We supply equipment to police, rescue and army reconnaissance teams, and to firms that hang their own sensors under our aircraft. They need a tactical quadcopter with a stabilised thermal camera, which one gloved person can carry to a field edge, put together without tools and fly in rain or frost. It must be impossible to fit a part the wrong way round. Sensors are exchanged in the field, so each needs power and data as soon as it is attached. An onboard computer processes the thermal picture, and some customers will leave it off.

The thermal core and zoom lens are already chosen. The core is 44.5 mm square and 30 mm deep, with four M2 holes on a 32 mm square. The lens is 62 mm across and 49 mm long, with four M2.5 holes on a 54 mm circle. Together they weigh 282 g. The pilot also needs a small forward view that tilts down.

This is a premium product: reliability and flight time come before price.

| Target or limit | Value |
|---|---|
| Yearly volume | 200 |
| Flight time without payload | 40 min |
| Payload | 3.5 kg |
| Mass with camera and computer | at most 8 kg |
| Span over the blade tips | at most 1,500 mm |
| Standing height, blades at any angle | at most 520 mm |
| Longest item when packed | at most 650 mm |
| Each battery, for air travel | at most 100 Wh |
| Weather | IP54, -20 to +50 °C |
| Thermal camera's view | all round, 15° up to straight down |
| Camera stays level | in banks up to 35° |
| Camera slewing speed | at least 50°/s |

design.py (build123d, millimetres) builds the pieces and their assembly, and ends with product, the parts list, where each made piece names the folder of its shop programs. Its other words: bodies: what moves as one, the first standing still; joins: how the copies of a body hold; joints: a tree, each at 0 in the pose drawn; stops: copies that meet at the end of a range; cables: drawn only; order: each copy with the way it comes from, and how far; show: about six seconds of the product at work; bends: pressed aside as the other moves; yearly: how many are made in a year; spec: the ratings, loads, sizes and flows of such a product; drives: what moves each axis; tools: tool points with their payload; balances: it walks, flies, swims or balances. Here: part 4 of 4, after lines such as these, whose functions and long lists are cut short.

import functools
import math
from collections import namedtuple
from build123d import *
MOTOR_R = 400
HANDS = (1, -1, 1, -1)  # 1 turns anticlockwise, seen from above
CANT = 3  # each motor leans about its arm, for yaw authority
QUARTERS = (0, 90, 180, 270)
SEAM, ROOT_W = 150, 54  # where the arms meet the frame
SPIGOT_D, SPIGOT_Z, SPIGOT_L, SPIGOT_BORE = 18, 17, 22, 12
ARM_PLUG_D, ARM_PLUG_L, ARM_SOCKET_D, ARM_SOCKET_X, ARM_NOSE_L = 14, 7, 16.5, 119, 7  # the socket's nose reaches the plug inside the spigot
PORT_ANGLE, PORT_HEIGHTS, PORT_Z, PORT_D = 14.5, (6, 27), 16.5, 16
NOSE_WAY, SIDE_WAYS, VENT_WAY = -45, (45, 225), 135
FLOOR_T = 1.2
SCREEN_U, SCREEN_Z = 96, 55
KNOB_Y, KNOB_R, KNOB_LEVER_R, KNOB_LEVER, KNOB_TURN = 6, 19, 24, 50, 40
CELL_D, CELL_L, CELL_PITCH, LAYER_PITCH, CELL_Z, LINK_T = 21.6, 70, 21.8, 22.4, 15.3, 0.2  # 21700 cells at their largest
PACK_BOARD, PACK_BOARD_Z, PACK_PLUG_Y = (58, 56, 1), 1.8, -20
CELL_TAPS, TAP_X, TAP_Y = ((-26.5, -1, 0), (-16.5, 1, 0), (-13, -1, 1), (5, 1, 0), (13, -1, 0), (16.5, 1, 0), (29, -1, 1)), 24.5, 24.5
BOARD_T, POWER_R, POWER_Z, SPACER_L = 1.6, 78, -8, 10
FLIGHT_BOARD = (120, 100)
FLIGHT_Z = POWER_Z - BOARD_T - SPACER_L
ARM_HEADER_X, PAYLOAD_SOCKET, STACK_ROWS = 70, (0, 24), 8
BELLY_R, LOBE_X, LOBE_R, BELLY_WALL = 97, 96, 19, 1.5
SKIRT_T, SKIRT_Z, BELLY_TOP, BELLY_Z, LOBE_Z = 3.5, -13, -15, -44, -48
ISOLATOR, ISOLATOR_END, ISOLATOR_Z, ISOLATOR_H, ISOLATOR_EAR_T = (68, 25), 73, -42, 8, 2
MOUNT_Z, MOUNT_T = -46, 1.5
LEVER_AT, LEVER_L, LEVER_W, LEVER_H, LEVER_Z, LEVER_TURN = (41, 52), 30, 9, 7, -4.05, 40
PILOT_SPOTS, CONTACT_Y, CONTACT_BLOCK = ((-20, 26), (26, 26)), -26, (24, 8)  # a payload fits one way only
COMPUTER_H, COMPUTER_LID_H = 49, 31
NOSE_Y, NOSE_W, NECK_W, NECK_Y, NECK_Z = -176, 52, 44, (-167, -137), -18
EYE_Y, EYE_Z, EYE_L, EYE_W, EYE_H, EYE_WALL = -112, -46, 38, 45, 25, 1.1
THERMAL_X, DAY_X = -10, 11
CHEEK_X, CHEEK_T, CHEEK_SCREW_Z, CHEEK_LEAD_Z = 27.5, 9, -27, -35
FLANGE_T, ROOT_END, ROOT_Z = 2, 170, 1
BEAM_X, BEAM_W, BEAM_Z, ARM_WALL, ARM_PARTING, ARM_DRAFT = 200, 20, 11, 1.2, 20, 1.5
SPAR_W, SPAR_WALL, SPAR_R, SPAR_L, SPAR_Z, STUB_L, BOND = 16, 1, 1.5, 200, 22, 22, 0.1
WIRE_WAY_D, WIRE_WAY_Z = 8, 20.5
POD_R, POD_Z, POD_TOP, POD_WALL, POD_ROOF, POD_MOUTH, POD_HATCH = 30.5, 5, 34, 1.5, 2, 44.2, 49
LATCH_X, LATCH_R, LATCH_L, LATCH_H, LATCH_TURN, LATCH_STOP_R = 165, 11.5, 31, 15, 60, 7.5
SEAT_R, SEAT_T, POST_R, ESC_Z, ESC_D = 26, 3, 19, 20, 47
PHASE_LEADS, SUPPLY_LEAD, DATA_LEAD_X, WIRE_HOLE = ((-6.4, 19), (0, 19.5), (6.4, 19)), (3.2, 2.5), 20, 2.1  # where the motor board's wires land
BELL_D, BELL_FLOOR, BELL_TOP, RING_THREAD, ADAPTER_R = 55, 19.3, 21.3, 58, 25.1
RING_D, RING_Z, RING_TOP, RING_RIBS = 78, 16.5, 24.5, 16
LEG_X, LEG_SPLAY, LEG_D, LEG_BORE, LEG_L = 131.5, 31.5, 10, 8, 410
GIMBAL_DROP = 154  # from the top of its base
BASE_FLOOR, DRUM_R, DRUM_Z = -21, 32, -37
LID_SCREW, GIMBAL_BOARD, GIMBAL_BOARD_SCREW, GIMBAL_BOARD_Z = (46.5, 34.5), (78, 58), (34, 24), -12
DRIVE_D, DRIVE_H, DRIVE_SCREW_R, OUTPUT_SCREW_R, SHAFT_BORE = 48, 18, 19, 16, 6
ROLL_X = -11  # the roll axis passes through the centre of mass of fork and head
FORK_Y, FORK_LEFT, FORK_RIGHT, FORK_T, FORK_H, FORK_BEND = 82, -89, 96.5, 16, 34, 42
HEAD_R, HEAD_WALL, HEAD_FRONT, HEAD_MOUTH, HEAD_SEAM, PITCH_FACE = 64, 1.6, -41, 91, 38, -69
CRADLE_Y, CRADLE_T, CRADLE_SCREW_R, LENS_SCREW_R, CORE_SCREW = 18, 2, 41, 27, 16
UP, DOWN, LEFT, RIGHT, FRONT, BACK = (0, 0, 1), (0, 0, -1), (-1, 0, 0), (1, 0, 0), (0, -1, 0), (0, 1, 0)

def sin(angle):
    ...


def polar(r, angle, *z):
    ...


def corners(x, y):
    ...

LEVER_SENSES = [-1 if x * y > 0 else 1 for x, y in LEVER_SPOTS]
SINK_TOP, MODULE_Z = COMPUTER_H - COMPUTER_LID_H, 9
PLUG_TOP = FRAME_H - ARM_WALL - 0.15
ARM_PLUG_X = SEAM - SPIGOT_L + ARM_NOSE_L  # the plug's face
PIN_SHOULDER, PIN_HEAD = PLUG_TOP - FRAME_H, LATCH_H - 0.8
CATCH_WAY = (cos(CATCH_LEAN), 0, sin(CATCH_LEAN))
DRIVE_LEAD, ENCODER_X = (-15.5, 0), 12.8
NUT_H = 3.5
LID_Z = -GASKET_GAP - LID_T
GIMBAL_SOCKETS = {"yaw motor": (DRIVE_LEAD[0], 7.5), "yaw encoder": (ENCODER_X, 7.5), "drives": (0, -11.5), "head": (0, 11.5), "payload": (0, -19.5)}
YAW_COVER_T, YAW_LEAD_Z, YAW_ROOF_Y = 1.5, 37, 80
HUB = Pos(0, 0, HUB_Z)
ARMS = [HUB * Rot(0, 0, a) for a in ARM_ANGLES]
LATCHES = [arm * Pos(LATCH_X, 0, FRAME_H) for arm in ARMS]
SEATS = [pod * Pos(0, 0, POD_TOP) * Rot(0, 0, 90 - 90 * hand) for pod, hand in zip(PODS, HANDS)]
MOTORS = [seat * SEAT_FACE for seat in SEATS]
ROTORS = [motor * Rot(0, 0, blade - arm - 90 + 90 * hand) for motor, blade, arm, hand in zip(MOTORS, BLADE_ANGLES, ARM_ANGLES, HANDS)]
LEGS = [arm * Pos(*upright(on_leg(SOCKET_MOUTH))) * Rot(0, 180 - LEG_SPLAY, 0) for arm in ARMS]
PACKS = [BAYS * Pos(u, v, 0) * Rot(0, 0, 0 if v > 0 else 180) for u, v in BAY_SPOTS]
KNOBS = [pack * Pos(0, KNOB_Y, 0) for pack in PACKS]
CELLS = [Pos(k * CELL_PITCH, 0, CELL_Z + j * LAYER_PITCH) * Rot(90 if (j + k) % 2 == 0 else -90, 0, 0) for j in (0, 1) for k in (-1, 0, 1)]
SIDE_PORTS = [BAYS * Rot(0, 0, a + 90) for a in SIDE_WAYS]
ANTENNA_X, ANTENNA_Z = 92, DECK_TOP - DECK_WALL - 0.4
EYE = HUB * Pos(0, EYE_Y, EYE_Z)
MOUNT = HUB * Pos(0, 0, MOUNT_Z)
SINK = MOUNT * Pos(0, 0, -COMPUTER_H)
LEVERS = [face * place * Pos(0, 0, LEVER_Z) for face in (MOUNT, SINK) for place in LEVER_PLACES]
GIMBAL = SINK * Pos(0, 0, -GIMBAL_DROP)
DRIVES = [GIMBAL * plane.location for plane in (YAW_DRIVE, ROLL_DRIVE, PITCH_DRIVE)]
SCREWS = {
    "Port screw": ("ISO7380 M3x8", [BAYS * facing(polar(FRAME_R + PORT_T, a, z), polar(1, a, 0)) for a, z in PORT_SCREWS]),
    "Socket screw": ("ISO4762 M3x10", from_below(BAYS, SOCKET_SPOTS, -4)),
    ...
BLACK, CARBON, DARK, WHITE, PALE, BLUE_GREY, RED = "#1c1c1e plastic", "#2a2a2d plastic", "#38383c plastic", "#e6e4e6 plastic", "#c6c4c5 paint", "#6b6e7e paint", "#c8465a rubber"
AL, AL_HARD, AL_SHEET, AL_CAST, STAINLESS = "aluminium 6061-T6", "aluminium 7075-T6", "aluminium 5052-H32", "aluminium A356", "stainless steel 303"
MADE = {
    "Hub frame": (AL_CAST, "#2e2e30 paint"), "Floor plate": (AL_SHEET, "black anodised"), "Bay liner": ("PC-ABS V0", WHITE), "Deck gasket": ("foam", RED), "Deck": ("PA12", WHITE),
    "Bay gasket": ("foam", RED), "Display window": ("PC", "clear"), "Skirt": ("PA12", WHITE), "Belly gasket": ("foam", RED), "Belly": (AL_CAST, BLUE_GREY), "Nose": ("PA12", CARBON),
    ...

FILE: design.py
STANDARD = {
    "Latch stud": "ISO2338 5x12", "Arm key": "ISO2338 3x10", "Pilot pin": "ISO2338 3x10", "Latch stop": "ISO2338 3x10", "Drive pin": "ISO2338 3x8", "Leg key": "ISO2338 2x16", "Lever stop": "ISO2338 2x6",
    "Board insert": "INSERT M3x4", "Skirt insert": "INSERT M3x4", "Bezel insert": "INSERT M2x3",
    "Knob seal": "ORING 8x1.5", "Arm seal": "ORING 18x1.5", "Lens seal": "ORING 49x2", "Drain seal": "ORING 5x1.5", "Bezel seal": "ORING 91x1.5",
    "Latch friction ring": "ORING 8x2", "Lock friction ring": "ORING 50x1.5", "Tongue washer": "ISO7089 M3", "Board washer": "ISO7089 M3", "Liner washer": "ISO7089 M3", "Lens washer": "ISO7089 M2.5",
    "Motor bearing outer": "BEARING 696", "Motor bearing inner": "BEARING 696", "Drive bearing outer": "BEARING 6800", "Drive bearing inner": "BEARING 6800",
    "Shaft clip": "DIN6799 4", **{name: part for name, (part, _) in SCREWS.items()}}
ROTOR_MOTOR, GIMBAL_MOTOR = "frameless outrunner motor 4807 24N28P, 22 V 25 A", "frameless torque motor 4006 18N22P, 6 ohm, 1 A, 2 A at the peak"
TILT_MOTOR, SLIP_RING, GROMMET = "gimbal motor 1608 with encoder, 5 V 1 W", "capsule slip ring 10 x 12, 18 ways, 2 A", "rubber grommet 2.1 x 3.6"
# name: (what is bought, finish, grams)
UNITS = {
    "Display": ("OLED display module 1.3 inch, 5 V 0.2 W", "#55565e plastic", 4), "Altimeter": ("laser altimeter module, 5 V 0.6 W", BLACK, 12),
    "Port socket": ("sealed circular panel socket 16 mm, 8 pins", "blackened steel", 9), "Port cap": ("rubber dust cap 16 mm", "black rubber", 2),
    "Vent": ("membrane pressure vent 6 mm", BLACK, 0.3), "Arm socket": ("keyed socket 16 mm, 2 x 40 A and 3 signal contacts", BLACK, 6),
    "Arm plug": ("keyed plug 14 mm, 2 x 40 A and 3 signal contacts", BLACK, 4), "Stack header": ("board-to-board header 2 x 8, 10 mm", BLACK, 2),
    "Board spacer": ("nylon spacer 6 x 3.2 x 10", WHITE, 0.3), "Pack header": ("blade battery header, 5 ways, 40 A", BLACK, 3), "Pack plug": ("blade battery receptacle, 5 ways, 40 A", BLACK, 3),
    "Arm header": ("right-angle keyed header with plug, 2 x 40 A and 3 signal contacts", "#d8b020 plastic", 3), "Gap pad": ("adhesive thermal gap pad 22 x 26 x 1", "#8090b0 rubber", 1.5),
    "Flight computer": ("vision processor module, 5 V 3 W", "aluminium", 14), "Radio": ("2 x 2 MIMO radio module, 5 V 3 W", "aluminium", 14),
    "Antenna": ("adhesive flex antenna 30 x 9", BLACK, 0.5), "Navigation set": ("satellite receiver with inertial unit, compass and barometer, 5 V 0.4 W", "#b8a888 plastic", 18),
    "Vision camera": ("wide-angle camera module 12 x 12, 5 V 0.3 W", BLACK, 2), "Cell": ("21700 lithium-ion cell 3.6 V 4.5 Ah 45 A", "#50607a plastic", 68),
    "Motor stator": (ROTOR_MOTOR, "copper", 78), "Motor magnet ring": (ROTOR_MOTOR, "#26262a paint", 36),
    "Leg tube": (f"roll-wrapped carbon tube {LEG_D} x {LEG_BORE} x {LEG_L}", CARBON, 18), "Arm spar": (f"square carbon tube {SPAR_W} x {SPAR_W} x {SPAR_WALL} x {SPAR_L}", CARBON, 18),
    "Pod spacer": ("aluminium spacer 4 x 2.7 x 14", "aluminium", 0.3), "Prop insert": ("flanged heat-set insert M3, 4 x 5.8", "brass", 0.3),
    "Insulating ring": ("self-adhesive fish paper ring for 21700 cells", "#5c7c6c plastic", 0.1),
    "Forward thermal camera": ("thermal camera core 320 x 240, 22 x 22, 3.3 V 0.6 W", "#26292e plastic", 14), "Forward day camera": ("HD camera module 16 x 16, 5 V 0.5 W", "black plastic", 5),
    "Tilt motor case": (TILT_MOTOR, BLACK, 6), "Tilt motor output": (TILT_MOTOR, "aluminium", 1),
    "Isolator": ("silicone gel bobbin isolator 10 x 8, M3 both ends, 2 N/mm", "#4060a0 rubber", 1.5), "Spring contacts": ("spring-pin connector block, 16 ways, 3 A", BLACK, 2.5),
    "Contact pads": ("target pad connector block, 16 ways, 3 A", BLACK, 2.5), "Lever pin": ("shoulder screw 4 x 4, M3", "stainless steel", 1.1),
    "Knob ball": ("urethane rubber ball 4 mm, 90 Shore A", "black rubber", 0.05), "Lever ball": ("urethane rubber ball 3 mm, 90 Shore A", "black rubber", 0.02),
    "Roll bumper": ("rubber bumper 6 x 7 with M3 stud", "black rubber", 0.6), "Pitch bumper": ("push-in rubber stem bumper for a 5.5 mm hole", "black rubber", 0.3),
    "Slip ring grommet": ("rubber grommet 10 x 12", "black rubber", 0.2), "Head plug": ("rubber blanking plug for a 5.5 mm hole", "black rubber", 0.1),
    "Lead bush": ("silicone sleeve 3.6 x 5.2", "black rubber", 0.2), "Motor grommet": (GROMMET, "black rubber", 0.1), "Drive grommet": (GROMMET, "black rubber", 0.1),
    "Computer module": ("graphics processor module on carrier, 9 to 28 V 10 W", "green plastic", 70), "Slip ring case": (SLIP_RING, BLACK, 2), "Slip ring rotor": (SLIP_RING, "brass", 1),
    "Drive stator": (GIMBAL_MOTOR, "copper", 34), "Drive magnet ring": (GIMBAL_MOTOR, "#26262a paint", 26),
    "Lock nut": ("slotted lock nut M10x0.75", "stainless steel", 1.3), "Encoder ring": ("magnetic encoder ring 16 x 13", "#404040 plastic", 0.8),
    "Encoder head": ("off-axis magnetic encoder read head, 5 V", "green plastic", 0.4), "Germanium window": ("coated germanium window 58 x 3", "#8e8c8e paint", 42),
    "Zoom lens": ("motorised thermal zoom lens 15-75 mm, 5 V", BLACK, 210), "Thermal core": ("thermal camera core 640 x 512, 5 V 1.2 W", "#505058 paint", 72),
    "Inertial sensor": ("inertial sensor module, 3.3 V", "green plastic", 1)}


def thread(male, d, pitch, z0, z1, x=0, y=0, **more):
    return {"male": male, "d": d, "pitch": pitch, "from": [x, y, z0], "to": [x, y, z1], **more}


EXTRAS = {
    "Lock nut": {"threads": [thread(False, 10, 0.75, -NUT_H, 0)]}, "Lever pin": {"threads": [thread(True, 3, 0.5, -4, 0)], "material": "stainless steel 304"},
    "Isolator": {"threads": [thread(False, 3, 0.5, 0, 3.7), thread(False, 3, 0.5, ISOLATOR_H - 3.7, ISOLATOR_H)]},
    "Tilt motor output": {"threads": [thread(False, 2, 0.4, -6, 0)]}, "Cell": {"material": "steel DC01"},  # the can
    **dict.fromkeys(("Leg tube", "Arm spar"), {"material": "carbon fibre"}), **dict.fromkeys(("Port screw", "Bezel screw"), {"finish": "stainless steel"}),
    "Prop insert": {"threads": [thread(False, 3, 0.5, -0.8, 5)], "material": "brass C360"}, "Pod spacer": {"material": AL}, "Insulating ring": {"material": "card"},
    "Roll bumper": {"threads": [thread(True, 3, 0.5, -6, 0)], "material": "rubber"},
    "Zoom lens": {"threads": [thread(False, 2.5, 0.45, 0, 6, *polar(LENS_SCREW_R, a)) for a in QUARTERS]},
    "Thermal core": {"threads": [thread(False, 2, 0.4, -5, 0, *p) for p in corners(CORE_SCREW, CORE_SCREW)]},
    "Motor bell": {"threads": [thread(True, RING_THREAD, 1, 17.5, BELL_TOP)]}, "Lock ring": {"threads": [thread(False, RING_THREAD, 1, RING_Z, RING_TOP - 3.5)]},
    "Left-hand bell": {"threads": [thread(True, RING_THREAD, 1, 17.5, BELL_TOP, left=True)]},
    "Left-hand lock ring": {"threads": [thread(False, RING_THREAD, 1, RING_Z, RING_TOP - 3.5, left=True)]},
    **dict.fromkeys(("Knob ball", "Lever ball", "Head plug", "Pitch bumper", "Motor grommet", "Drive grommet", "Slip ring grommet", "Lead bush"), {"material": "rubber"}),
    "Drive rotor": {"threads": [thread(True, 10, 0.75, -NUT_H, -0.4)]}, "Pitch pin": {"threads": [thread(True, 10, 0.75, 5.4, 8.5)]},
    "Latch pin": {"threads": [thread(True, 4, 0.7, PIN_SHOULDER - 6.5, PIN_SHOULDER - 1.5)]},
    "Root block": {"threads": [thread(False, 4, 0.7, WIRE_WAY_Z + WIRE_WAY_D / 2, PLUG_TOP, LATCH_X)]}}
SOURCES = {**{name: {"folder": name.lower().replace(" ", "_").replace("-", "_"), "material": material, "finish": finish} for name, (material, finish) in MADE.items()},
           **{name: {"bought": part} for name, part in STANDARD.items()},
           **{name: {"bought": part, "finish": finish, "grams": grams} for name, (part, finish, grams) in UNITS.items()}}
PIECES = {name: {**piece, **EXTRAS.get(name, {})} for name, piece in SOURCES.items()}


def one(name, k=0):
    return f"{name}-{k + 1}"


def some(name, count, k=0):
    """The k-th set of so many copies."""
    return [one(name, k * count + i) for i in range(count)]


def every(name):
    return some(name, len(SCREWS[name][1]))


def firsts(*names, k=0):
    return [one(name, k) for name in names]


def spot(place, *at):
    return [round(v, 3) for v in (place * Pos(*at or (0, 0, 0))).position]


def way(place, *direction):
    return [round(v, 5) for v in (place * Pos(*direction)).position - place.position]


HANDED = {"Propeller": ("Anticlockwise propeller", "Clockwise propeller"), "Bell": ("Motor bell", "Left-hand bell"), "Ring": ("Lock ring", "Left-hand lock ring")}


def handed(kind, k):
    return one(HANDED[kind][HANDS[k] < 0], k // 2)


def drive_fixed(k):
    return firsts("Drive base", "Drive stator", "Drive spacer", "Encoder head", "Drive grommet", k=k) + some("Drive bearing outer", 2, k)


def drive_turning(k):
    return firsts("Drive rotor", "Drive sleeve", "Drive magnet ring", "Lock nut", "Encoder ring", k=k) + some("Drive bearing inner", 2, k) + some("Output screw", 4, k)


FOUR = range(4)
CORNERS = ("front right", "rear right", "rear left", "front left")
BODIES = {
    "airframe": [],
    **{f"rotor {CORNERS[k]}": [*firsts("Motor shaft", "Motor sleeve", "Shaft clip", "Motor magnet ring", "Prop adapter", "Lock friction ring", "Prop cap", k=k), *[handed(kind, k) for kind in HANDED],
                               *[c for name in ("Motor bearing inner", "Drive pin", "Prop insert", "Prop screw") for c in some(name, 2, k)]] for k in FOUR},
    "yaw arm": [*drive_turning(0), *drive_fixed(1), *firsts("Yaw arm", "Yaw cover", "Roll cap", "Roll bumper", "Slip ring rotor"), *every("Yaw cover screw"), *every("Roll screw")],
    "fork": [*drive_turning(1), *drive_fixed(2), *firsts("Fork", "Fork cover", "Motor cap", "Idler cap"), "Drive bearing outer-7",
             *[c for name in ("Fork cover screw", "Motor cap screw", "Idler cap screw", "Pitch screw") for c in every(name)]],
    "head": [*drive_turning(2), *firsts("Head shell", "Head cap", "Bezel", "Bezel seal", "Germanium window", "Cradle", "Zoom lens", "Thermal core", "Inertial sensor", "Pitch pin", "Lead bush", "Pitch bumper"),
             "Drive bearing inner-7", "Lock nut-4", *some("Bezel insert", 5), *some("Head plug", 3), *[c for name in ("Head cap screw", "Cradle screw", "Zoom screw", "Core screw", "Bezel screw") for c in every(name)]],
    "forward camera": firsts("Camera body", "Camera face", "Forward thermal camera", "Forward day camera", "Tilt motor case"),
    **{f"arm latch {k + 1}": [one("Arm latch", k)] for k in FOUR},
    **{f"pack knob {k + 1}": firsts("Pack knob", "Pack tongue", "Tongue washer", "Tongue screw", k=k) for k in FOUR},
    **{f"payload lever {k + 1}": [one("Payload lever", k)] for k in range(8)}}


def hinge(name, on, moves, place, axis, **more):
    return {"name": name, "type": "hinge", "on": on, "moves": moves, "at": spot(place), "axis": way(place, *axis), **more}


# Arms, legs, propellers, packs and payloads come off by hand. Only their latches are listed as joints
JOINTS = [
    *[hinge(f"rotor {CORNERS[k]}", "airframe", f"rotor {CORNERS[k]}", MOTORS[k], (0, 0, HANDS[k])) for k in FOUR],
    hinge("gimbal yaw", "airframe", "yaw arm", GIMBAL, UP, range=[-180, 180]),
    hinge("gimbal roll", "yaw arm", "fork", GIMBAL * Pos(ROLL_X, 0, 0), BACK, range=[-40, 40]),
    hinge("gimbal pitch", "fork", "head", GIMBAL, (-1, 0, 0), range=[-90, 35]),
    hinge("camera tilt", "airframe", "forward camera", EYE, (-1, 0, 0), range=[-90, 0]),
    *[hinge(f"arm latch {k + 1}", "airframe", f"arm latch {k + 1}", LATCHES[k], UP, range=[0, LATCH_TURN], holds_by=firsts("Latch friction ring", "Arm latch", k=k)) for k in FOUR],
    *[hinge(f"pack knob {k + 1}", "airframe", f"pack knob {k + 1}", KNOBS[k], UP, range=[0, KNOB_TURN], holds_by=firsts("Knob ball", "Pack knob", k=k)) for k in FOUR],
    *[hinge(f"payload lever {k + 1}", "airframe", f"payload lever {k + 1}", LEVERS[k], (0, 0, LEVER_SENSES[k % 4]), range=[0, LEVER_TURN],
            holds_by=firsts("Lever ball", "Payload lever", k=k)) for k in range(8)]]
STOPS = [*[{"joint": f"arm latch {k + 1}", "at": at, "between": firsts("Arm latch", "Latch stop", k=k)} for k in FOUR for at in (0, LATCH_TURN)],
         *[{"joint": f"pack knob {k + 1}", "at": at, "between": firsts("Pack knob", "Pack lid", k=k)} for k in FOUR for at in (0, KNOB_TURN)],
         *[{"joint": f"payload lever {k + 1}", "at": at, "between": firsts("Payload lever", "Lever stop", k=k)} for k in range(8) for at in (0, LEVER_TURN)]]


def joined(how, copies, *hosts):
    return [[copy, host, how] for copy in ([copies] if isinstance(copies, str) else copies) for host in hosts]


# each link is spot-welded to two cells of its pack
LINKED_CELLS = ((0, 3), (1, 4), (2, 5), (3, 4), (1, 2))
# The arm shells are abraded and plasma-treated before they are bonded
JOINS = [
    *joined("glue", ["Floor plate-1", "Nose-1", *some("Port plate", 2)], "Hub frame-1"), *joined("glue", firsts("Lead cheek", "Motor cheek"), "Belly-1"),
    *[[seal, seat, "glue"] for seal, seat in zip(firsts("Frame gasket", "Well gasket", "Hatch seal") + some("Payload gasket", 2), firsts("Hub frame", "Bay liner", "Belly", "Computer case", "Gimbal lid"))],
    *joined("glue", some("Bay gasket", 4), "Bay liner-1"), *joined("glue", some("Bay gasket", 4, 1), "Power board-1"),
    *[[cover, case, "glue"] for cover, case in zip(firsts("Computer case", "Gimbal lid", "Head cap"), firsts("Heat sink", "Gimbal base", "Head shell"))],
    *joined("glue", [*firsts("Display window", "Display"), *some("Antenna", 2)], "Deck-1"), *joined("glue", "Altimeter-1", "Nose-1"), *joined("glue", ["Vent-1", *some("Arm socket", 4)], "Hub frame-1"),
    *joined("press", some("Latch stud", 4), "Hub frame-1"), *joined("press", some("Board insert", 4), "Bay liner-1"), *joined("press", some("Skirt insert", 8), "Skirt-1"),
    *[j for k in (0, 1) for j in (firsts("Port socket", "Port plate", k=k) + ["glue"], firsts("Port cap", "Port socket", k=k) + ["press"])],
    *joined("solder", ["Stack header-1", *some("Pack header", 4), *some("Arm header", 4)], "Power board-1"),
    *joined("glue", "Gap pad-1", "Floor plate-1", "Flight computer-1"), *joined("glue", "Gap pad-2", "Floor plate-1", "Radio-1"), *joined("glue", "Gap pad-3", "Heat sink-1"),
    *joined("glue", some("Navigation set", 2), "Bay liner-1"), *joined("glue", some("Vision camera", 4), "Belly-1"),
    *[firsts("Insulating ring", "Cell", k=k) + ["glue"] for k in range(4 * len(CELLS))],
    *[j for k in FOUR for j in (
        *[firsts(a, b, k=k) + [how] for a, b, how in (
            ("Pack lid", "Pack case", "weld"), ("Pack plug", "Pack board", "solder"), ("Pack plug", "Pack case", "glue"), ("Cell shield", "Pack case", "glue"), ("Knob ball", "Pack lid", "glue"),
            ("Upper arm shell", "Lower arm shell", "glue"), ("Root block", "Upper arm shell", "glue"), ("Root block", "Lower arm shell", "glue"), ("Motor seat", "Upper arm shell", "glue"),
            ("Arm spar", "Root block", "glue"), ("Arm spar", "Upper arm shell", "glue"), ("Arm spar", "Lower arm shell", "glue"),
            ("Arm plug", "Root block", "glue"), ("Arm key", "Root block", "press"), ("Latch stop", "Root block", "press"), ("Motor stator", "Motor base", "glue"),
            ("Leg key", "Leg socket", "press"), ("Leg collar", "Leg catch", "snap"), ("Leg tube", "Leg ferrule", "glue"), ("Leg collar", "Leg tube", "glue"), ("Foot", "Leg tube", "glue"))],
        *[[one("Cell link", 5 * k + i), one("Cell", 6 * k + c), "weld"] for i, pair in enumerate(LINKED_CELLS) for c in pair],
        *joined("press", [one("Motor shaft", k), *some("Drive pin", 2, k)], handed("Bell", k)), *joined("glue", one("Motor magnet ring", k), handed("Bell", k)),
        *joined("press", some("Motor grommet", 3, k), one("Motor seat", k)), *joined("press", some("Prop insert", 2, k), one("Prop adapter", k)),
        *joined("glue", some("Cell", 6, k)[:3], one("Pack case", k)), *joined("glue", some("Cell", 6, k), one("Cell pad", k)),
        *joined("glue", some("Board pad", 2, k), one("Pack board", k), *some("Cell", 6, k)[:3]), *joined("glue", some("Pod spacer", 4, k), one("Pod lens", k)),
        *joined("glue", some("Motor bearing outer", 2, k), one("Motor base", k)), *joined("press", some("Motor bearing inner", 2, k), one("Motor shaft", k)))],
    *joined("glue", firsts("Camera body", "Forward thermal camera", "Forward day camera"), "Camera face-1"), *joined("glue", "Tilt motor case-1", "Camera body-1"),
    *[j for k, face in enumerate(firsts("Payload plate", "Heat sink")) for j in (*joined("press", some("Pilot pin", 2, k) + some("Lever stop", 4, k), face), *joined("glue", some("Lever ball", 4, k), face))],
    *[[block, host, "glue"] for block, host in zip(some("Spring contacts", 2) + some("Contact pads", 2), firsts("Payload plate", "Heat sink", "Computer case", "Gimbal lid"))],
    *joined("press", [*some("Head plug", 3), "Pitch bumper-1"], "Head shell-1"), *[firsts("Drive grommet", "Drive base", k=k) + ["press"] for k in range(3)],
    *joined("press", "Slip ring grommet-1", "Gimbal board-1", "Slip ring case-1"), *joined("glue", "Slip ring rotor-1", "Drive rotor-1"),
    *[j for k in range(3) for j in (*joined("glue", some("Drive bearing outer", 2, k), one("Drive base", k)), *joined("press", some("Drive bearing inner", 2, k), one("Drive rotor", k)),
                                    *[firsts(a, b, k=k) + ["glue"] for a, b in (("Drive stator", "Drive base"), ("Encoder head", "Drive base"), ("Drive magnet ring", "Drive rotor"), ("Encoder ring", "Lock nut"))])],
    *joined("press", ["Drive bearing inner-7", "Lead bush-1"], "Pitch pin-1"), *joined("press", some("Bezel insert", 5), "Head shell-1"),
    *joined("glue", "Germanium window-1", "Bezel-1"), *joined("glue", "Inertial sensor-1", "Thermal core-1")]


def put(copies, direction=None, travel=30, place=HUB):
    step = {"put": [copies] if isinstance(copies, str) else copies}
    return {**step, "from": way(place, *direction), "travel": travel} if direction else step


def group(name, direction, travel, *steps, place=HUB):
    return [{"group": name, "steps": [s for step in steps for s in (step if isinstance(step, list) else [step])]}, put("@" + name, direction, travel, place)]


def screwed(name, count=None, k=0, travel=30):
    """One step for each set of screws that go in the same way."""
    places, steps = SCREWS[name][1], {}
    for i in range(k * count, (k + 1) * count) if count else range(len(places)):
        steps.setdefault(tuple(way(places[i], *UP)), []).append(one(name, i))
    return [{"put": copies, "from": list(direction), "travel": travel} for direction, copies in steps.items()]


def bearing(name, k, direction, place):
    return put(firsts(name + " outer", name + " inner", k=k), direction, 25, place)


def pack_order(k):
    """The strips are soldered to the board's underside before the block goes into its case."""
    at = PACKS[k]
    cells = [group(f"cell {i + 1}", DOWN if i % 6 < 3 else UP, 30, put(one("Cell", i)), put(one("Insulating ring", i), UP, 5, at * CELLS[i % 6])) for i in range(6 * k, 6 * k + 6)]
    return group(f"pack {k + 1}", UP, 70, put(one("Pack case", k)),
                 group(f"cell block {k + 1}", UP, 65, put(one("Cell pad", k)), *cells, put(some("Cell link", 5, k)[:3], BACK, 10, at), put(some("Cell link", 5, k)[3:], FRONT, 10, at),
                       group(f"pack board {k + 1}", DOWN, 20, put(one("Pack board", k)), put(one("Pack plug", k), DOWN), put(some("Board pad", 2, k), UP))), put(one("Cell shield", k), UP),
                 group(f"pack lid {k + 1}", UP, 20, put(one("Pack lid", k)), put(firsts("Knob seal", "Knob ball", k=k), UP), put(one("Pack knob", k), UP),
                       put(one("Pack tongue", k), DOWN), put(one("Tongue washer", k), DOWN), screwed("Tongue screw", 1, k)))


def arm_order(k):
    arm, motor = ARMS[k], MOTORS[k]
    return [put(one("Arm seal", k), RIGHT, 20, arm),
            *group(f"arm {k + 1}", RIGHT, 40, put(one("Upper arm shell", k)),
                   group(f"root {k + 1}", DOWN, 40, put(one("Root block", k)), put(firsts("Arm key", "Arm plug", k=k), LEFT, 30, arm), put(one("Arm spar", k), RIGHT, 30, arm)),
                   put(one("Lower arm shell", k), DOWN), put(one("Latch stop", k), UP),
                   group(f"motor {k + 1}", UP, 30, put(one("Motor base", k)), bearing("Motor bearing", 2 * k + 1, DOWN, motor), put(firsts("Motor spacer", "Motor sleeve", k=k), DOWN, 20, motor),
                         bearing("Motor bearing", 2 * k, DOWN, motor), put(one("Motor stator", k), UP, 20, motor),
                         group(f"bell {k + 1}", UP, 30, put(handed("Bell", k)), put([one("Motor shaft", k), *some("Drive pin", 2, k)], UP, 30, motor),
                               put(one("Motor magnet ring", k), DOWN, 20, motor), place=motor),
                         put(one("Shaft clip", k), LEFT, 30, ROTORS[k]),
                         group(f"seat {k + 1}", DOWN, 20, put(one("Motor seat", k)), put(some("Motor grommet", 3, k), UP, 10), place=motor), screwed("Motor screw", 4, k)),
                   screwed("Seat screw", 4, k), put(one("Motor board", k), DOWN),
                   group(f"lens {k + 1}", DOWN, 25, put(one("Pod lens", k)), put([one("Lens seal", k), *some("Pod spacer", 4, k)], UP)),
                   put(some("Lens washer", 4, k), DOWN), screwed("Lens screw", 4, k), place=arm),
            put(one("Arm latch", k), UP), put(one("Latch friction ring", k), UP), put(one("Latch pin", k), UP)]


def propeller_order(k):
    at = MOTORS[k]
    return group(f"propeller {k + 1}", UP, 30, put(one("Prop adapter", k)), put(some("Prop insert", 2, k), DOWN, 15, at), put(one("Lock friction ring", k), DOWN, 10, at),
                 put(handed("Ring", k), UP, 15, at), put(handed("Propeller", k), UP, 25, at), put(one("Prop cap", k), UP, 15, at), screwed("Prop screw", 2, k), place=at)

def drive_order(k, direction):
    at = DRIVES[k]
    return group(f"drive {k + 1}", direction, 40, put(one("Drive base", k)), bearing("Drive bearing", 2 * k + 1, DOWN, at), put(firsts("Drive spacer", "Drive sleeve", k=k), DOWN, 20, at),
                 bearing("Drive bearing", 2 * k, DOWN, at), put(one("Drive stator", k), UP, 20, at),
                 group(f"drive rotor {k + 1}", UP, 30, put(one("Drive rotor", k)), put(one("Drive magnet ring", k), DOWN, 25, at), place=at),
                 put(one("Lock nut", k), DOWN, 15, at), put(one("Encoder ring", k), DOWN, 15, at), put(firsts("Encoder head", "Drive grommet", k=k), DOWN, 15, at), place=at)


def lever_order(k):
    return [put(some("Lever stop", 4, k) + some("Lever ball", 4, k), DOWN, 8), put(some("Payload lever", 4, k), DOWN, 8), put(some("Lever pin", 4, k), DOWN, 12)]


FORK_ORDER = group(
    "fork", FRONT, 40, put("Fork-1"), drive_order(1, DOWN), screwed("Output screw", 4, 1), put("Fork cover-1", DOWN), screwed("Fork cover screw"), bearing("Drive bearing", 6, RIGHT, HUB),
    group("head", FRONT, 110, put("Head shell-1"), put(some("Bezel insert", 5), FRONT), put("Head cap-1", BACK), screwed("Head cap screw")),
    {"put": ["Pitch pin-1"], "path": [[-70, 0, 0], [0, -70, 0]]}, put("Lock nut-4", RIGHT), put("Lead bush-1", RIGHT),
    group("pitch motor", LEFT, 40, put("Motor cap-1"), drive_order(2, UP), screwed("Pitch screw")),
    {"put": some("Output screw", 4, 2), "path": [[50, 0, 0], [0, -80, 0]]}, screwed("Motor cap screw"),  # the cap has found its place on the head before it is screwed down
    {"put": [*some("Head plug", 3), "Pitch bumper-1"], "path": [[-60, 0, 0], [0, -80, 0]]}, put("Idler cap-1", RIGHT), screwed("Idler cap screw"),
    group("thermal camera", FRONT, 100, put("Cradle-1"), put("Thermal core-1", BACK), screwed("Core screw"), put("Zoom lens-1", FRONT), screwed("Zoom screw", travel=40), put("Inertial sensor-1", UP)),
    screwed("Cradle screw", travel=80), group("bezel", FRONT, 20, put("Bezel-1"), put(firsts("Germanium window", "Bezel seal"), BACK)), screwed("Bezel screw"))
GIMBAL_ORDER = group(
    "gimbal", DOWN, 20, put("Yaw arm-1"), drive_order(0, DOWN), screwed("Output screw", 4, 0), {"put": ["Yaw cover-1"], "path": [[0, 0, -1.7], [0, -8, 0], [0, -30, -30]]}, screwed("Yaw cover screw"),
    put("Roll bumper-1", FRONT, 15), FORK_ORDER, put("Roll cap-1", BACK), screwed("Roll screw"), put("Gimbal base-1", UP), screwed("Yaw screw"), put(firsts("Slip ring case", "Slip ring rotor"), UP),
    put("Gimbal board-1", UP), put("Slip ring grommet-1", UP, 15), screwed("Gimbal board screw"),
    group("gimbal lid", UP, 15, put("Gimbal lid-1"), put(["Contact pads-2", "Payload gasket-2"], UP)), screwed("Lid screw"))
COMPUTER_ORDER = group(
    "payloads", DOWN, 20, put("Heat sink-1"), put([*some("Pilot pin", 2, 1), "Spring contacts-2"], DOWN), put("Gap pad-3", UP), put("Computer module-1", UP), screwed("Module screw"),
    group("computer case", UP, 20, put("Computer case-1"), put(["Contact pads-1", "Payload gasket-1"], UP)), screwed("Case screw"), GIMBAL_ORDER, lever_order(1))
BELLY_ORDER = group(
    "belly", DOWN, 40, put("Belly-1"), put(some("Vision camera", 4) + some("Isolator", 6), UP, 40), screwed("Isolator screw", 6, 0), put("Hatch seal-1", UP, 40),
    group("payload plate", UP, 40, put("Payload plate-1"), put([*some("Pilot pin", 2), "Spring contacts-1"], DOWN)), screwed("Isolator screw", 6, 1),
    group("forward camera", FRONT, 30, put("Camera body-1"), {"put": firsts("Tilt motor case", "Tilt motor output"), "path": [[-6, 0, 0], [0, -55, 0]]},
          group("camera face", FRONT, 30, put("Camera face-1"), put(firsts("Forward thermal camera", "Forward day camera"), BACK)),
          put("Lead cheek-1", LEFT), put("Motor cheek-1", RIGHT), screwed("Tilt screw")),
    screwed("Cheek screw"), COMPUTER_ORDER, lever_order(0))
# In use, packs, payloads and arms go on last, with their latches turned open. The list keeps every latch shut,
# so the packs come before the deck, and levers and latches after what they hold
ORDER = [
    put("Hub frame-1"), put(some("Latch stud", 4), UP), *[put(one("Arm socket", k), RIGHT, 45, ARMS[k]) for k in FOUR], put("Vent-1", BACK),
    *[s for k in (0, 1) for s in group(f"port {k + 1}", FRONT, 30, put(one("Port plate", k)), put(one("Port socket", k), FRONT, 30, SIDE_PORTS[k]),
                                       put(one("Port cap", k), FRONT, 15, SIDE_PORTS[k]), place=SIDE_PORTS[k])],
    *group("nose", FRONT, 30, put("Nose-1"), put("Altimeter-1", DOWN)), *screwed("Port screw", travel=10),
    *group("floor", DOWN, 30, put("Floor plate-1"), put(some("Gap pad", 2), UP), put(firsts("Flight computer", "Radio"), UP)),
    *[s for k in FOUR for s in group(f"leg socket {k + 1}", DOWN, 20, put(one("Leg socket", k)), put(one("Leg key", k), BACK, 20, ARMS[k]), put(one("Leg catch", k), CATCH_WAY, 20, ARMS[k]), screwed("Catch screw", 1, k))],
    *screwed("Socket screw"),
    put("Frame gasket-1", UP),
    *group("bays", UP, 60, put("Bay liner-1"), put(some("Board insert", 4) + some("Drain seal", 4), DOWN), put(some("Navigation set", 2), UP),
           put(some("Bay gasket", 4), UP, 60)), put(some("Liner washer", 8), UP), *screwed("Liner screw"),
    *group("power board", DOWN, 30, put("Power board-1"), put(some("Pack header", 4) + some("Arm header", 4) + some("Bay gasket", 4, 1), UP), put("Stack header-1", DOWN)),
    put(some("Board spacer", 4), DOWN), put("Flight board-1", DOWN), put(some("Board washer", 4), DOWN), *screwed("Board screw"),
    *[s for k in FOUR for s in pack_order(k)], put(firsts("Deck gasket", "Well gasket"), UP),
    *group("deck", UP, 30, put("Deck-1"), put("Display window-1", UP), put(["Display-1", *some("Antenna", 2)], DOWN)), *screwed("Deck screw"),
    *group("skirt", DOWN, 40, put("Skirt-1"), put(some("Skirt insert", 8), DOWN), put("Frame gasket-2", UP)), *screwed("Skirt screw"),
    put("Belly gasket-1", DOWN), *BELLY_ORDER, *screwed("Belly screw", travel=120),
    *[s for k in FOUR for s in arm_order(k)],
    *[s for k in FOUR for s in group(f"leg {k + 1}", UP, 30, put(one("Leg ferrule", k)), put(one("Leg tube", k), UP, 40, LEGS[k]),
                                     put(one("Leg collar", k), DOWN, 30, LEGS[k]), put(one("Foot", k), UP, 35, LEGS[k]), place=LEGS[k])],
    *[s for k in FOUR for s in propeller_order(k)]]


def leads(d, colours, *runs):
    """Cores side by side along runs (body, place, points); corners are rounded to 3.3 diameters, or to a point's fourth number."""
    sides = [(k - (len(colours) - 1) / 2) * d for k in range(len(colours))]
    stops = [(body, Vector(spot(place, *p[:3])), p[3] if len(p) > 3 else 3.3 * d + sides[-1]) for body, place, *points in runs for p in points]
    ways = [(b[1] - a[1]).normalized() for a, b in zip(stops, stops[1:])]
    across, through = max((ways[0].cross(Vector(way(runs[0][1], *axis))) for axis in (RIGHT, BACK)), key=lambda v: v.length > 0.5).normalized(), []
    for (body, at, radius), come, go in zip(stops, [ways[0], *ways], [*ways, ways[-1]]):
        back = radius * math.tan(math.radians(come.get_angle(go)) / 2)
        if back > 0.01:
            through.append((body, at - come * back, come, across))
            across = across.rotate(Axis((0, 0, 0), come.cross(go)), come.get_angle(go))
        through.append((body, at + go * back, go, across))
    return [{"d": d, "finish": colour + " rubber", "through": [[body, [round(v, 2) for v in at + across * side], [round(v, 3) for v in go]] for body, at, go, across in through]}
            for colour, side in zip(colours, sides)]


def fixed(d, colours, place, *points):
    return leads(d, colours, ("airframe", place, *points))


PAIR, PHASES = ("red", "black"), ("red", "yellow", "black")
# sockets on the flight board, by the arm that they face: how far out, and how far to its left
SOCKET_Z, RISER_X = FLIGHT_Z - BOARD_T, 88
LOOP_Z, VISION_LOOP_Z, PAYLOAD_LOOP_Z = SOCKET_Z - 6, SOCKET_Z - 9.5, SOCKET_Z - 13.5
FLIGHT_SOCKETS = {f"{name} {k + 1}": (k, FLIGHT_BOARD[k % 2] / 2 - 7, y) for k, names in enumerate((
    ("vision", "display", "altimeter", "computer"), ("vision", "navigation", "port"), ("vision", None, None, "radio"), ("vision", "navigation", "port", "camera")))
    for name, y in zip(names, (0, -13, -26, 26)) if name}


def riser(name, y, *points):
    """From a socket on the flight board up through the floor plate."""
    k, x0, y0 = FLIGHT_SOCKETS[name]
    return fixed(1, PAIR, ARMS[k], (x0, y0, SOCKET_Z), (x0, y0, LOOP_Z), (RISER_X, y, LOOP_Z), *points)


def arm_lead(d, colour, side, k):
    """From the arm's plug through root block and spar to the motor board, which is turned half round on the clockwise arms. The data lead runs under the pair."""
    y, drop, near = side * PAIR_Y, 0 if side else 2.2, side * HANDS[k] > 0
    way_z, spar_z, run_z = WIRE_WAY_Z + 0.8 - drop, SPAR_Z + 5.3 - drop, POD_TOP - 4.6
    x_end, y_end = MOTOR_R + (-1 if near else 1) * SUPPLY_LEAD[0], HANDS[k] * SUPPLY_LEAD[1]
    in_pod = [(MOTOR_R - 23, 3 * side, run_z), *[(MOTOR_R - 12, 3 * side, run_z)] * (not near), (x_end, y_end, run_z), (x_end, y_end, ESC_Z)]
    return fixed(d, [colour], ARMS[k], (ARM_PLUG_X + ARM_PLUG_L, y, SPIGOT_Z - drop), (SEAM + 4, y, way_z), (BEAM_X, y, way_z), (ROOT_END + SPAR_L - 2, y, spar_z),
                 *(in_pod if side else [(MOTOR_R - DATA_LEAD_X, 0, spar_z), (MOTOR_R - DATA_LEAD_X, 0, ESC_Z)]))


def cell_strip(pack, x, end, layer):
    """The last strip is welded to its cell's cap, and steps aside to pass the link below."""
    z, under, out, weld_x, pad_x = CELL_Z + layer * LAYER_PITCH, PACK_BOARD_Z - 0.15, end * (CELL_L / 2 + 1), min(x, CELL_PITCH), max(-TAP_X, min(x, TAP_X))
    return fixed(0.3, ["grey"], pack, (weld_x, end * CELL_L / 2, z), (weld_x, out, z), *[(x, out, z)] * (x != weld_x), (x, out, under), (x, end * (TAP_Y + 4), under), (pad_x, end * TAP_Y, under))


def camera_lead(*end):
    """From the flight board, with a service loop, through the left cheek: the pairs of the two cameras and the tilt motor's phases."""
    k, x, y = FLIGHT_SOCKETS["camera 4"]
    return leads(0.35, PAIR + PHASES + PAIR, ("airframe", ARMS[k], (x, y, SOCKET_Z), (x, y, LOOP_Z)),
                 ("airframe", HUB, (10, -49, LOOP_Z), (10, -60, LOOP_Z), (-CHEEK_X, -60, LOOP_Z), (-CHEEK_X, -68, LOOP_Z), (-CHEEK_X, -80, CHEEK_LEAD_Z), (-CHEEK_X, -101, CHEEK_LEAD_Z),
                  (-CHEEK_X, EYE_Y, EYE_Z), (-22, EYE_Y, EYE_Z)), ("forward camera", EYE, (-16, 0, 0), *end))


def gimbal_plug(colours, name, *points, aside=0):
    """Under the gimbal's lid, into a socket on top of its board; aside: from the socket's middle to the contacts of these cores."""
    x, y = GIMBAL_SOCKETS[name]
    return fixed(0.7, colours, SINK, *points, (x + aside, y, points[-1][2]), (x + aside, y, GIMBAL_BOARD_Z + BOARD_T))


def gimbal_lead(colours, x, *runs):
    """From the slip ring down the yaw arm into the roll cap."""
    return leads(0.7, colours, ("yaw arm", GIMBAL, (x, 0, GIMBAL_DROP - 24), (x, 0, 107), (x, 92, 107, 46), (x, 92, YAW_LEAD_Z), (x, 108, YAW_LEAD_Z), (x, 108, 28),
                                (ROLL_X + x, 108, 16), (ROLL_X + x, 108, 0)), *runs)


def fork_lead(colours, x, points, *runs):
    """On through the roll drive's shaft into the fork."""
    return gimbal_lead(colours, x, ("yaw arm", GIMBAL, (ROLL_X + x, 102, 0)), ("fork", GIMBAL, (ROLL_X + x, 82, 0), (ROLL_X + x, 75, 0), *points), *runs)


def pitch_lead(colours, x, z, end):
    return fork_lead(colours, x, [(-84, 75, 0, 34), (-84, 36, 0), (-92.5, 24, 0), (-92.5, 0, 0), (-92.5, 0, z), (end, 0, z)])


CORES, PAIR_Y, UNDER_LID = ((2.8, "red", 1), (2.8, "black", -1), (1.5, "grey", 0)), 1.45, LID_Z - 1.2
# Supply rails
#   pack bus, 21.6 V: four packs of 4.5 Ah, each through its own 40 A fuse and protection switch, a blade plug, and a fuse and ideal diode on the power board; 25 A in hover, 100 A at the peak.
#     A chopper on the power board burns what braking rotors feed back, from 27 V
#   payload rail, 21.6 V, fused at 5 A: payload contacts, for the computer (0.5 A) and the gimbal (1 A at rated torque, 3.6 A at the peak), whose board makes its own 5 V and 3.3 V
#   12 V, 3 A, from the power board: the side ports; each has a resettable fuse
#   5 V, 3 A, from the power board by the stack header: flight board, radio, flight computer, navigation sets, cameras, tilt motor, altimeter, display; each branch has a resettable fuse
#   3.3 V, from the flight board: forward thermal camera; from the gimbal board: the head's inertial sensor
# Each rotor motor: three phase leads from its motor board, which measures its current, and has a twisted 14 AWG pair, fused at 30 A, and a data lead from its arm header,
#   through arm socket and plug. The data lead is CAN, and a third core to a resistor that tells the board its corner
# Yaw, roll and pitch motors and encoders: drivers and inputs on the gimbal board; roll, pitch and the head's lead pass the slip ring
# Tilt motor and its encoder: driver and input on the flight board, by the cameras' lead through the left cheek. There are no brakes, and no stop button: the tablet disarms the motors,
#   and the flight board stops them when the aircraft tips on landing
# Deck, belly and gimbal lid hang on service loops while their leads are plugged. Of the small leads only the supply pair is drawn; their signal cores run with it
HARNESS = [
    *[fixed(d, [colour], arm, (ARM_HEADER_X + 6, y, POWER_Z + 3), (100, y, POWER_Z + 3), (100, y, SPIGOT_Z), (ARM_SOCKET_X, y, SPIGOT_Z))
      for arm in ARMS for d, colour, side in CORES for y in [side * PAIR_Y or 3.7]],
    *[arm_lead(*core, k) for k in FOUR for core in CORES],
    *[fixed(WIRE_HOLE, [colour], seat, (x, y, ESC_Z - POD_TOP), (x, y, SEAT_T + 5.5 + y * sin(CANT))) for seat in SEATS for (x, y), colour in zip(PHASE_LEADS, PHASES)],
    *[cell_strip(pack, *tap) for pack in PACKS for tap in CELL_TAPS],
    *[fixed(1, PAIR, ARMS[k], (x, y, SOCKET_Z), *[(u, v, VISION_LOOP_Z) for u, v in ((x, y), (x - 30, y), (x - 30, 9), (LOBE_X - 24, 9), (LOBE_X - 10, y), (LOBE_X, y))], (LOBE_X, y, LOBE_Z + 10.2))
      for name, (k, x, y) in FLIGHT_SOCKETS.items() if "vision" in name],
    riser("display 1", -9, (RISER_X, -9, 24), (RISER_X, 30, 24), (RISER_X, 30, 33), (RISER_X, -9, 33), (RISER_X, -9, SCREEN_Z - 5)),
    riser("altimeter 1", -12, (RISER_X, -12, PORT_Z), (79, -55, PORT_Z), (79, -79, PORT_Z), polar(152, NOSE_WAY, PORT_Z), polar(152, NOSE_WAY, NECK_Z + 16.5)),
    *[riser(name, 10, (RISER_X, 10, 6), (RISER_X, 19, 6)) for name in ("computer 1", "radio 3")],
    *[riser(f"navigation {k}", -9, (RISER_X, -9, 20), (92, -30, 32), (92, -30, 48), (92, -17, 48)) for k in (2, 4)],
    *[riser(f"port {k}", -12, (RISER_X, -12, PORT_Z), (86, -74.8, PORT_Z)) for k in (2, 4)],
    *[fixed(1.1, ["black"], ARMS[2], (x, y, FLOOR_T + 9), (x, y, 22), (x, -30, 22), (x, -30, 30), (x, 28, 30), (x, 28, 38), (x, to, 38), (x, to, ANTENNA_Z))
      for x, y, to in ((ANTENNA_X - 2, 28, 18), (ANTENNA_X + 2, 23, -18))],
    fixed(1.4, PAIR, HUB, (0, CONTACT_Y, MOUNT_Z + 6), *[(*p, PAYLOAD_LOOP_Z) for p in ((0, CONTACT_Y), (40, CONTACT_Y), (40, PAYLOAD_SOCKET[1]), PAYLOAD_SOCKET)], (*PAYLOAD_SOCKET, SOCKET_Z)),
    camera_lead((THERMAL_X, 0, 0), (THERMAL_X, 20.2 - EYE_L, 0))[:2],
    camera_lead((EYE_W / 2 - EYE_WALL - 8, 0, 0))[2:5],
    camera_lead((DAY_X - 5, 0, 0), (DAY_X - 5, 14.2 - EYE_L, 0))[5:],
    *[fixed(1.4, PAIR, SINK, (0, CONTACT_Y, z0), (0, CONTACT_Y, z1)) for z0, z1 in ((COMPUTER_H - 6, MODULE_Z + BOARD_T), (MODULE_Z, 6))],
    gimbal_plug(PAIR[::-1], "payload", (CONTACT_BLOCK[0] / 2, CONTACT_Y, UNDER_LID), (38, CONTACT_Y, UNDER_LID), (38, GIMBAL_SOCKETS["payload"][1], UNDER_LID), aside=-2),
    gimbal_plug(PHASES, "yaw motor", (*DRIVE_LEAD, BASE_FLOOR - 4), (*DRIVE_LEAD, UNDER_LID)),
    gimbal_plug(PAIR, "yaw encoder", (ENCODER_X, 0, BASE_FLOOR + 2.5), (ENCODER_X, 0, UNDER_LID)),
    gimbal_plug(PHASES, "drives", (0, -5, -5.6)), gimbal_plug(PAIR, "head", (0, 5, -5.6)),
    gimbal_lead(PHASES, -1.6, ("yaw arm", GIMBAL, (ROLL_X + DRIVE_LEAD[0], 108, 0), (ROLL_X + DRIVE_LEAD[0], FORK_Y + DRIVE_H - 4, 0))),
    gimbal_lead(PAIR, 1.6, ("yaw arm", GIMBAL, (ROLL_X + ENCODER_X, 108, 0), (ROLL_X + ENCODER_X, FORK_Y + DRIVE_H + 2.5, 0))),
    pitch_lead(PHASES, -0.8, DRIVE_LEAD[0], PITCH_FACE - DRIVE_H + 4),
    pitch_lead(PAIR, 0, ENCODER_X, PITCH_FACE - DRIVE_H - 1),
    fork_lead(PAIR, 0.8, [(92.8, 75, 0, 38), (92.8, 0, 0), (88, 0, 0)], ("head", GIMBAL, (70, 0, 0), (42, 0, 0), (36, 35, 0), (22.25, 35, 0))),
    leads(0.7, PAIR, ("head", GIMBAL, (31, 0, 8), (38, 0, 8), (36, 28, 8), (22.25, 28, 8))),
    leads(0.7, PAIR, ("head", GIMBAL, (7, 30, 24), (27, 30, 24), (27, 30, 14), (22.25, 30, 14)))]

product = {
    "name": "Tactical quadcopter with thermal gimbal camera",
    "yearly": 200,
    "pieces": PIECES,
    "bodies": BODIES,
    "joins": JOINS,
    "joints": JOINTS,
    "stops": STOPS,
    "bends": [*[firsts("Lever ball", "Payload lever", k=k) for k in range(8)], *[firsts("Knob ball", "Pack knob", k=k) for k in FOUR]],
    "drives": [
        *[{"joint": f"rotor {CORNERS[k]}", "by": firsts("Motor stator", "Motor magnet ring", k=k), "rated": 0.6, "peak": 1.1, "speed": 25200} for k in FOUR],
        *[{"joint": "gimbal " + axis, "by": firsts("Drive stator", "Drive magnet ring", k=k), "rated": 0.2, "peak": 0.4, "speed": 60} for k, axis in enumerate(("yaw", "roll", "pitch"))],
        {"joint": "camera tilt", "by": firsts("Tilt motor case", "Tilt motor output"), "rated": 0.012, "peak": 0.025, "speed": 60}],
    "tools": [{"on": "Payload plate-1", "at": spot(MOUNT), "payload_kg": 3.5}],
    "balances": True,
    "cables": [core for cores in HARNESS for core in cores],
    "order": ORDER,
    "show": [
        {"move": {**{f"rotor {c}": 720 for c in CORNERS}, "gimbal yaw": 70, "gimbal pitch": -35, "camera tilt": -45}, "seconds": 1.5, "steady": True},
        {"move": {**{f"rotor {c}": 1800 for c in CORNERS}, "gimbal yaw": -120, "gimbal roll": 25, "gimbal pitch": -20}, "seconds": 2, "steady": True},
        {"move": {**{f"rotor {c}": 2520 for c in CORNERS}, "gimbal yaw": -30, "gimbal roll": -20, "gimbal pitch": -90, "camera tilt": -90}, "seconds": 1.3, "steady": True},
        {"move": {**{f"rotor {c}": 3240 for c in CORNERS}, "gimbal yaw": 0, "gimbal roll": 0, "gimbal pitch": 0, "camera tilt": 0}, "seconds": 1.3, "steady": True}],
    "spec": {
        "grams": 6350,  # aircraft 5 kg, gimbal 1 kg; the computer's 350 g are an estimate
        "size": [None, None, 450], "volts": 21.6, "watts": 600, "ip": 54,
        "run_hours": 0.67,  # of the 5 kg aircraft, which hovers on about 380 W; with computer and gimbal, on 600 W, it flies 33 minutes
        "loads": [{"on": "Payload plate-1", "newtons": 35, "way": [0, 0, -1], "at": spot(MOUNT)}]}}
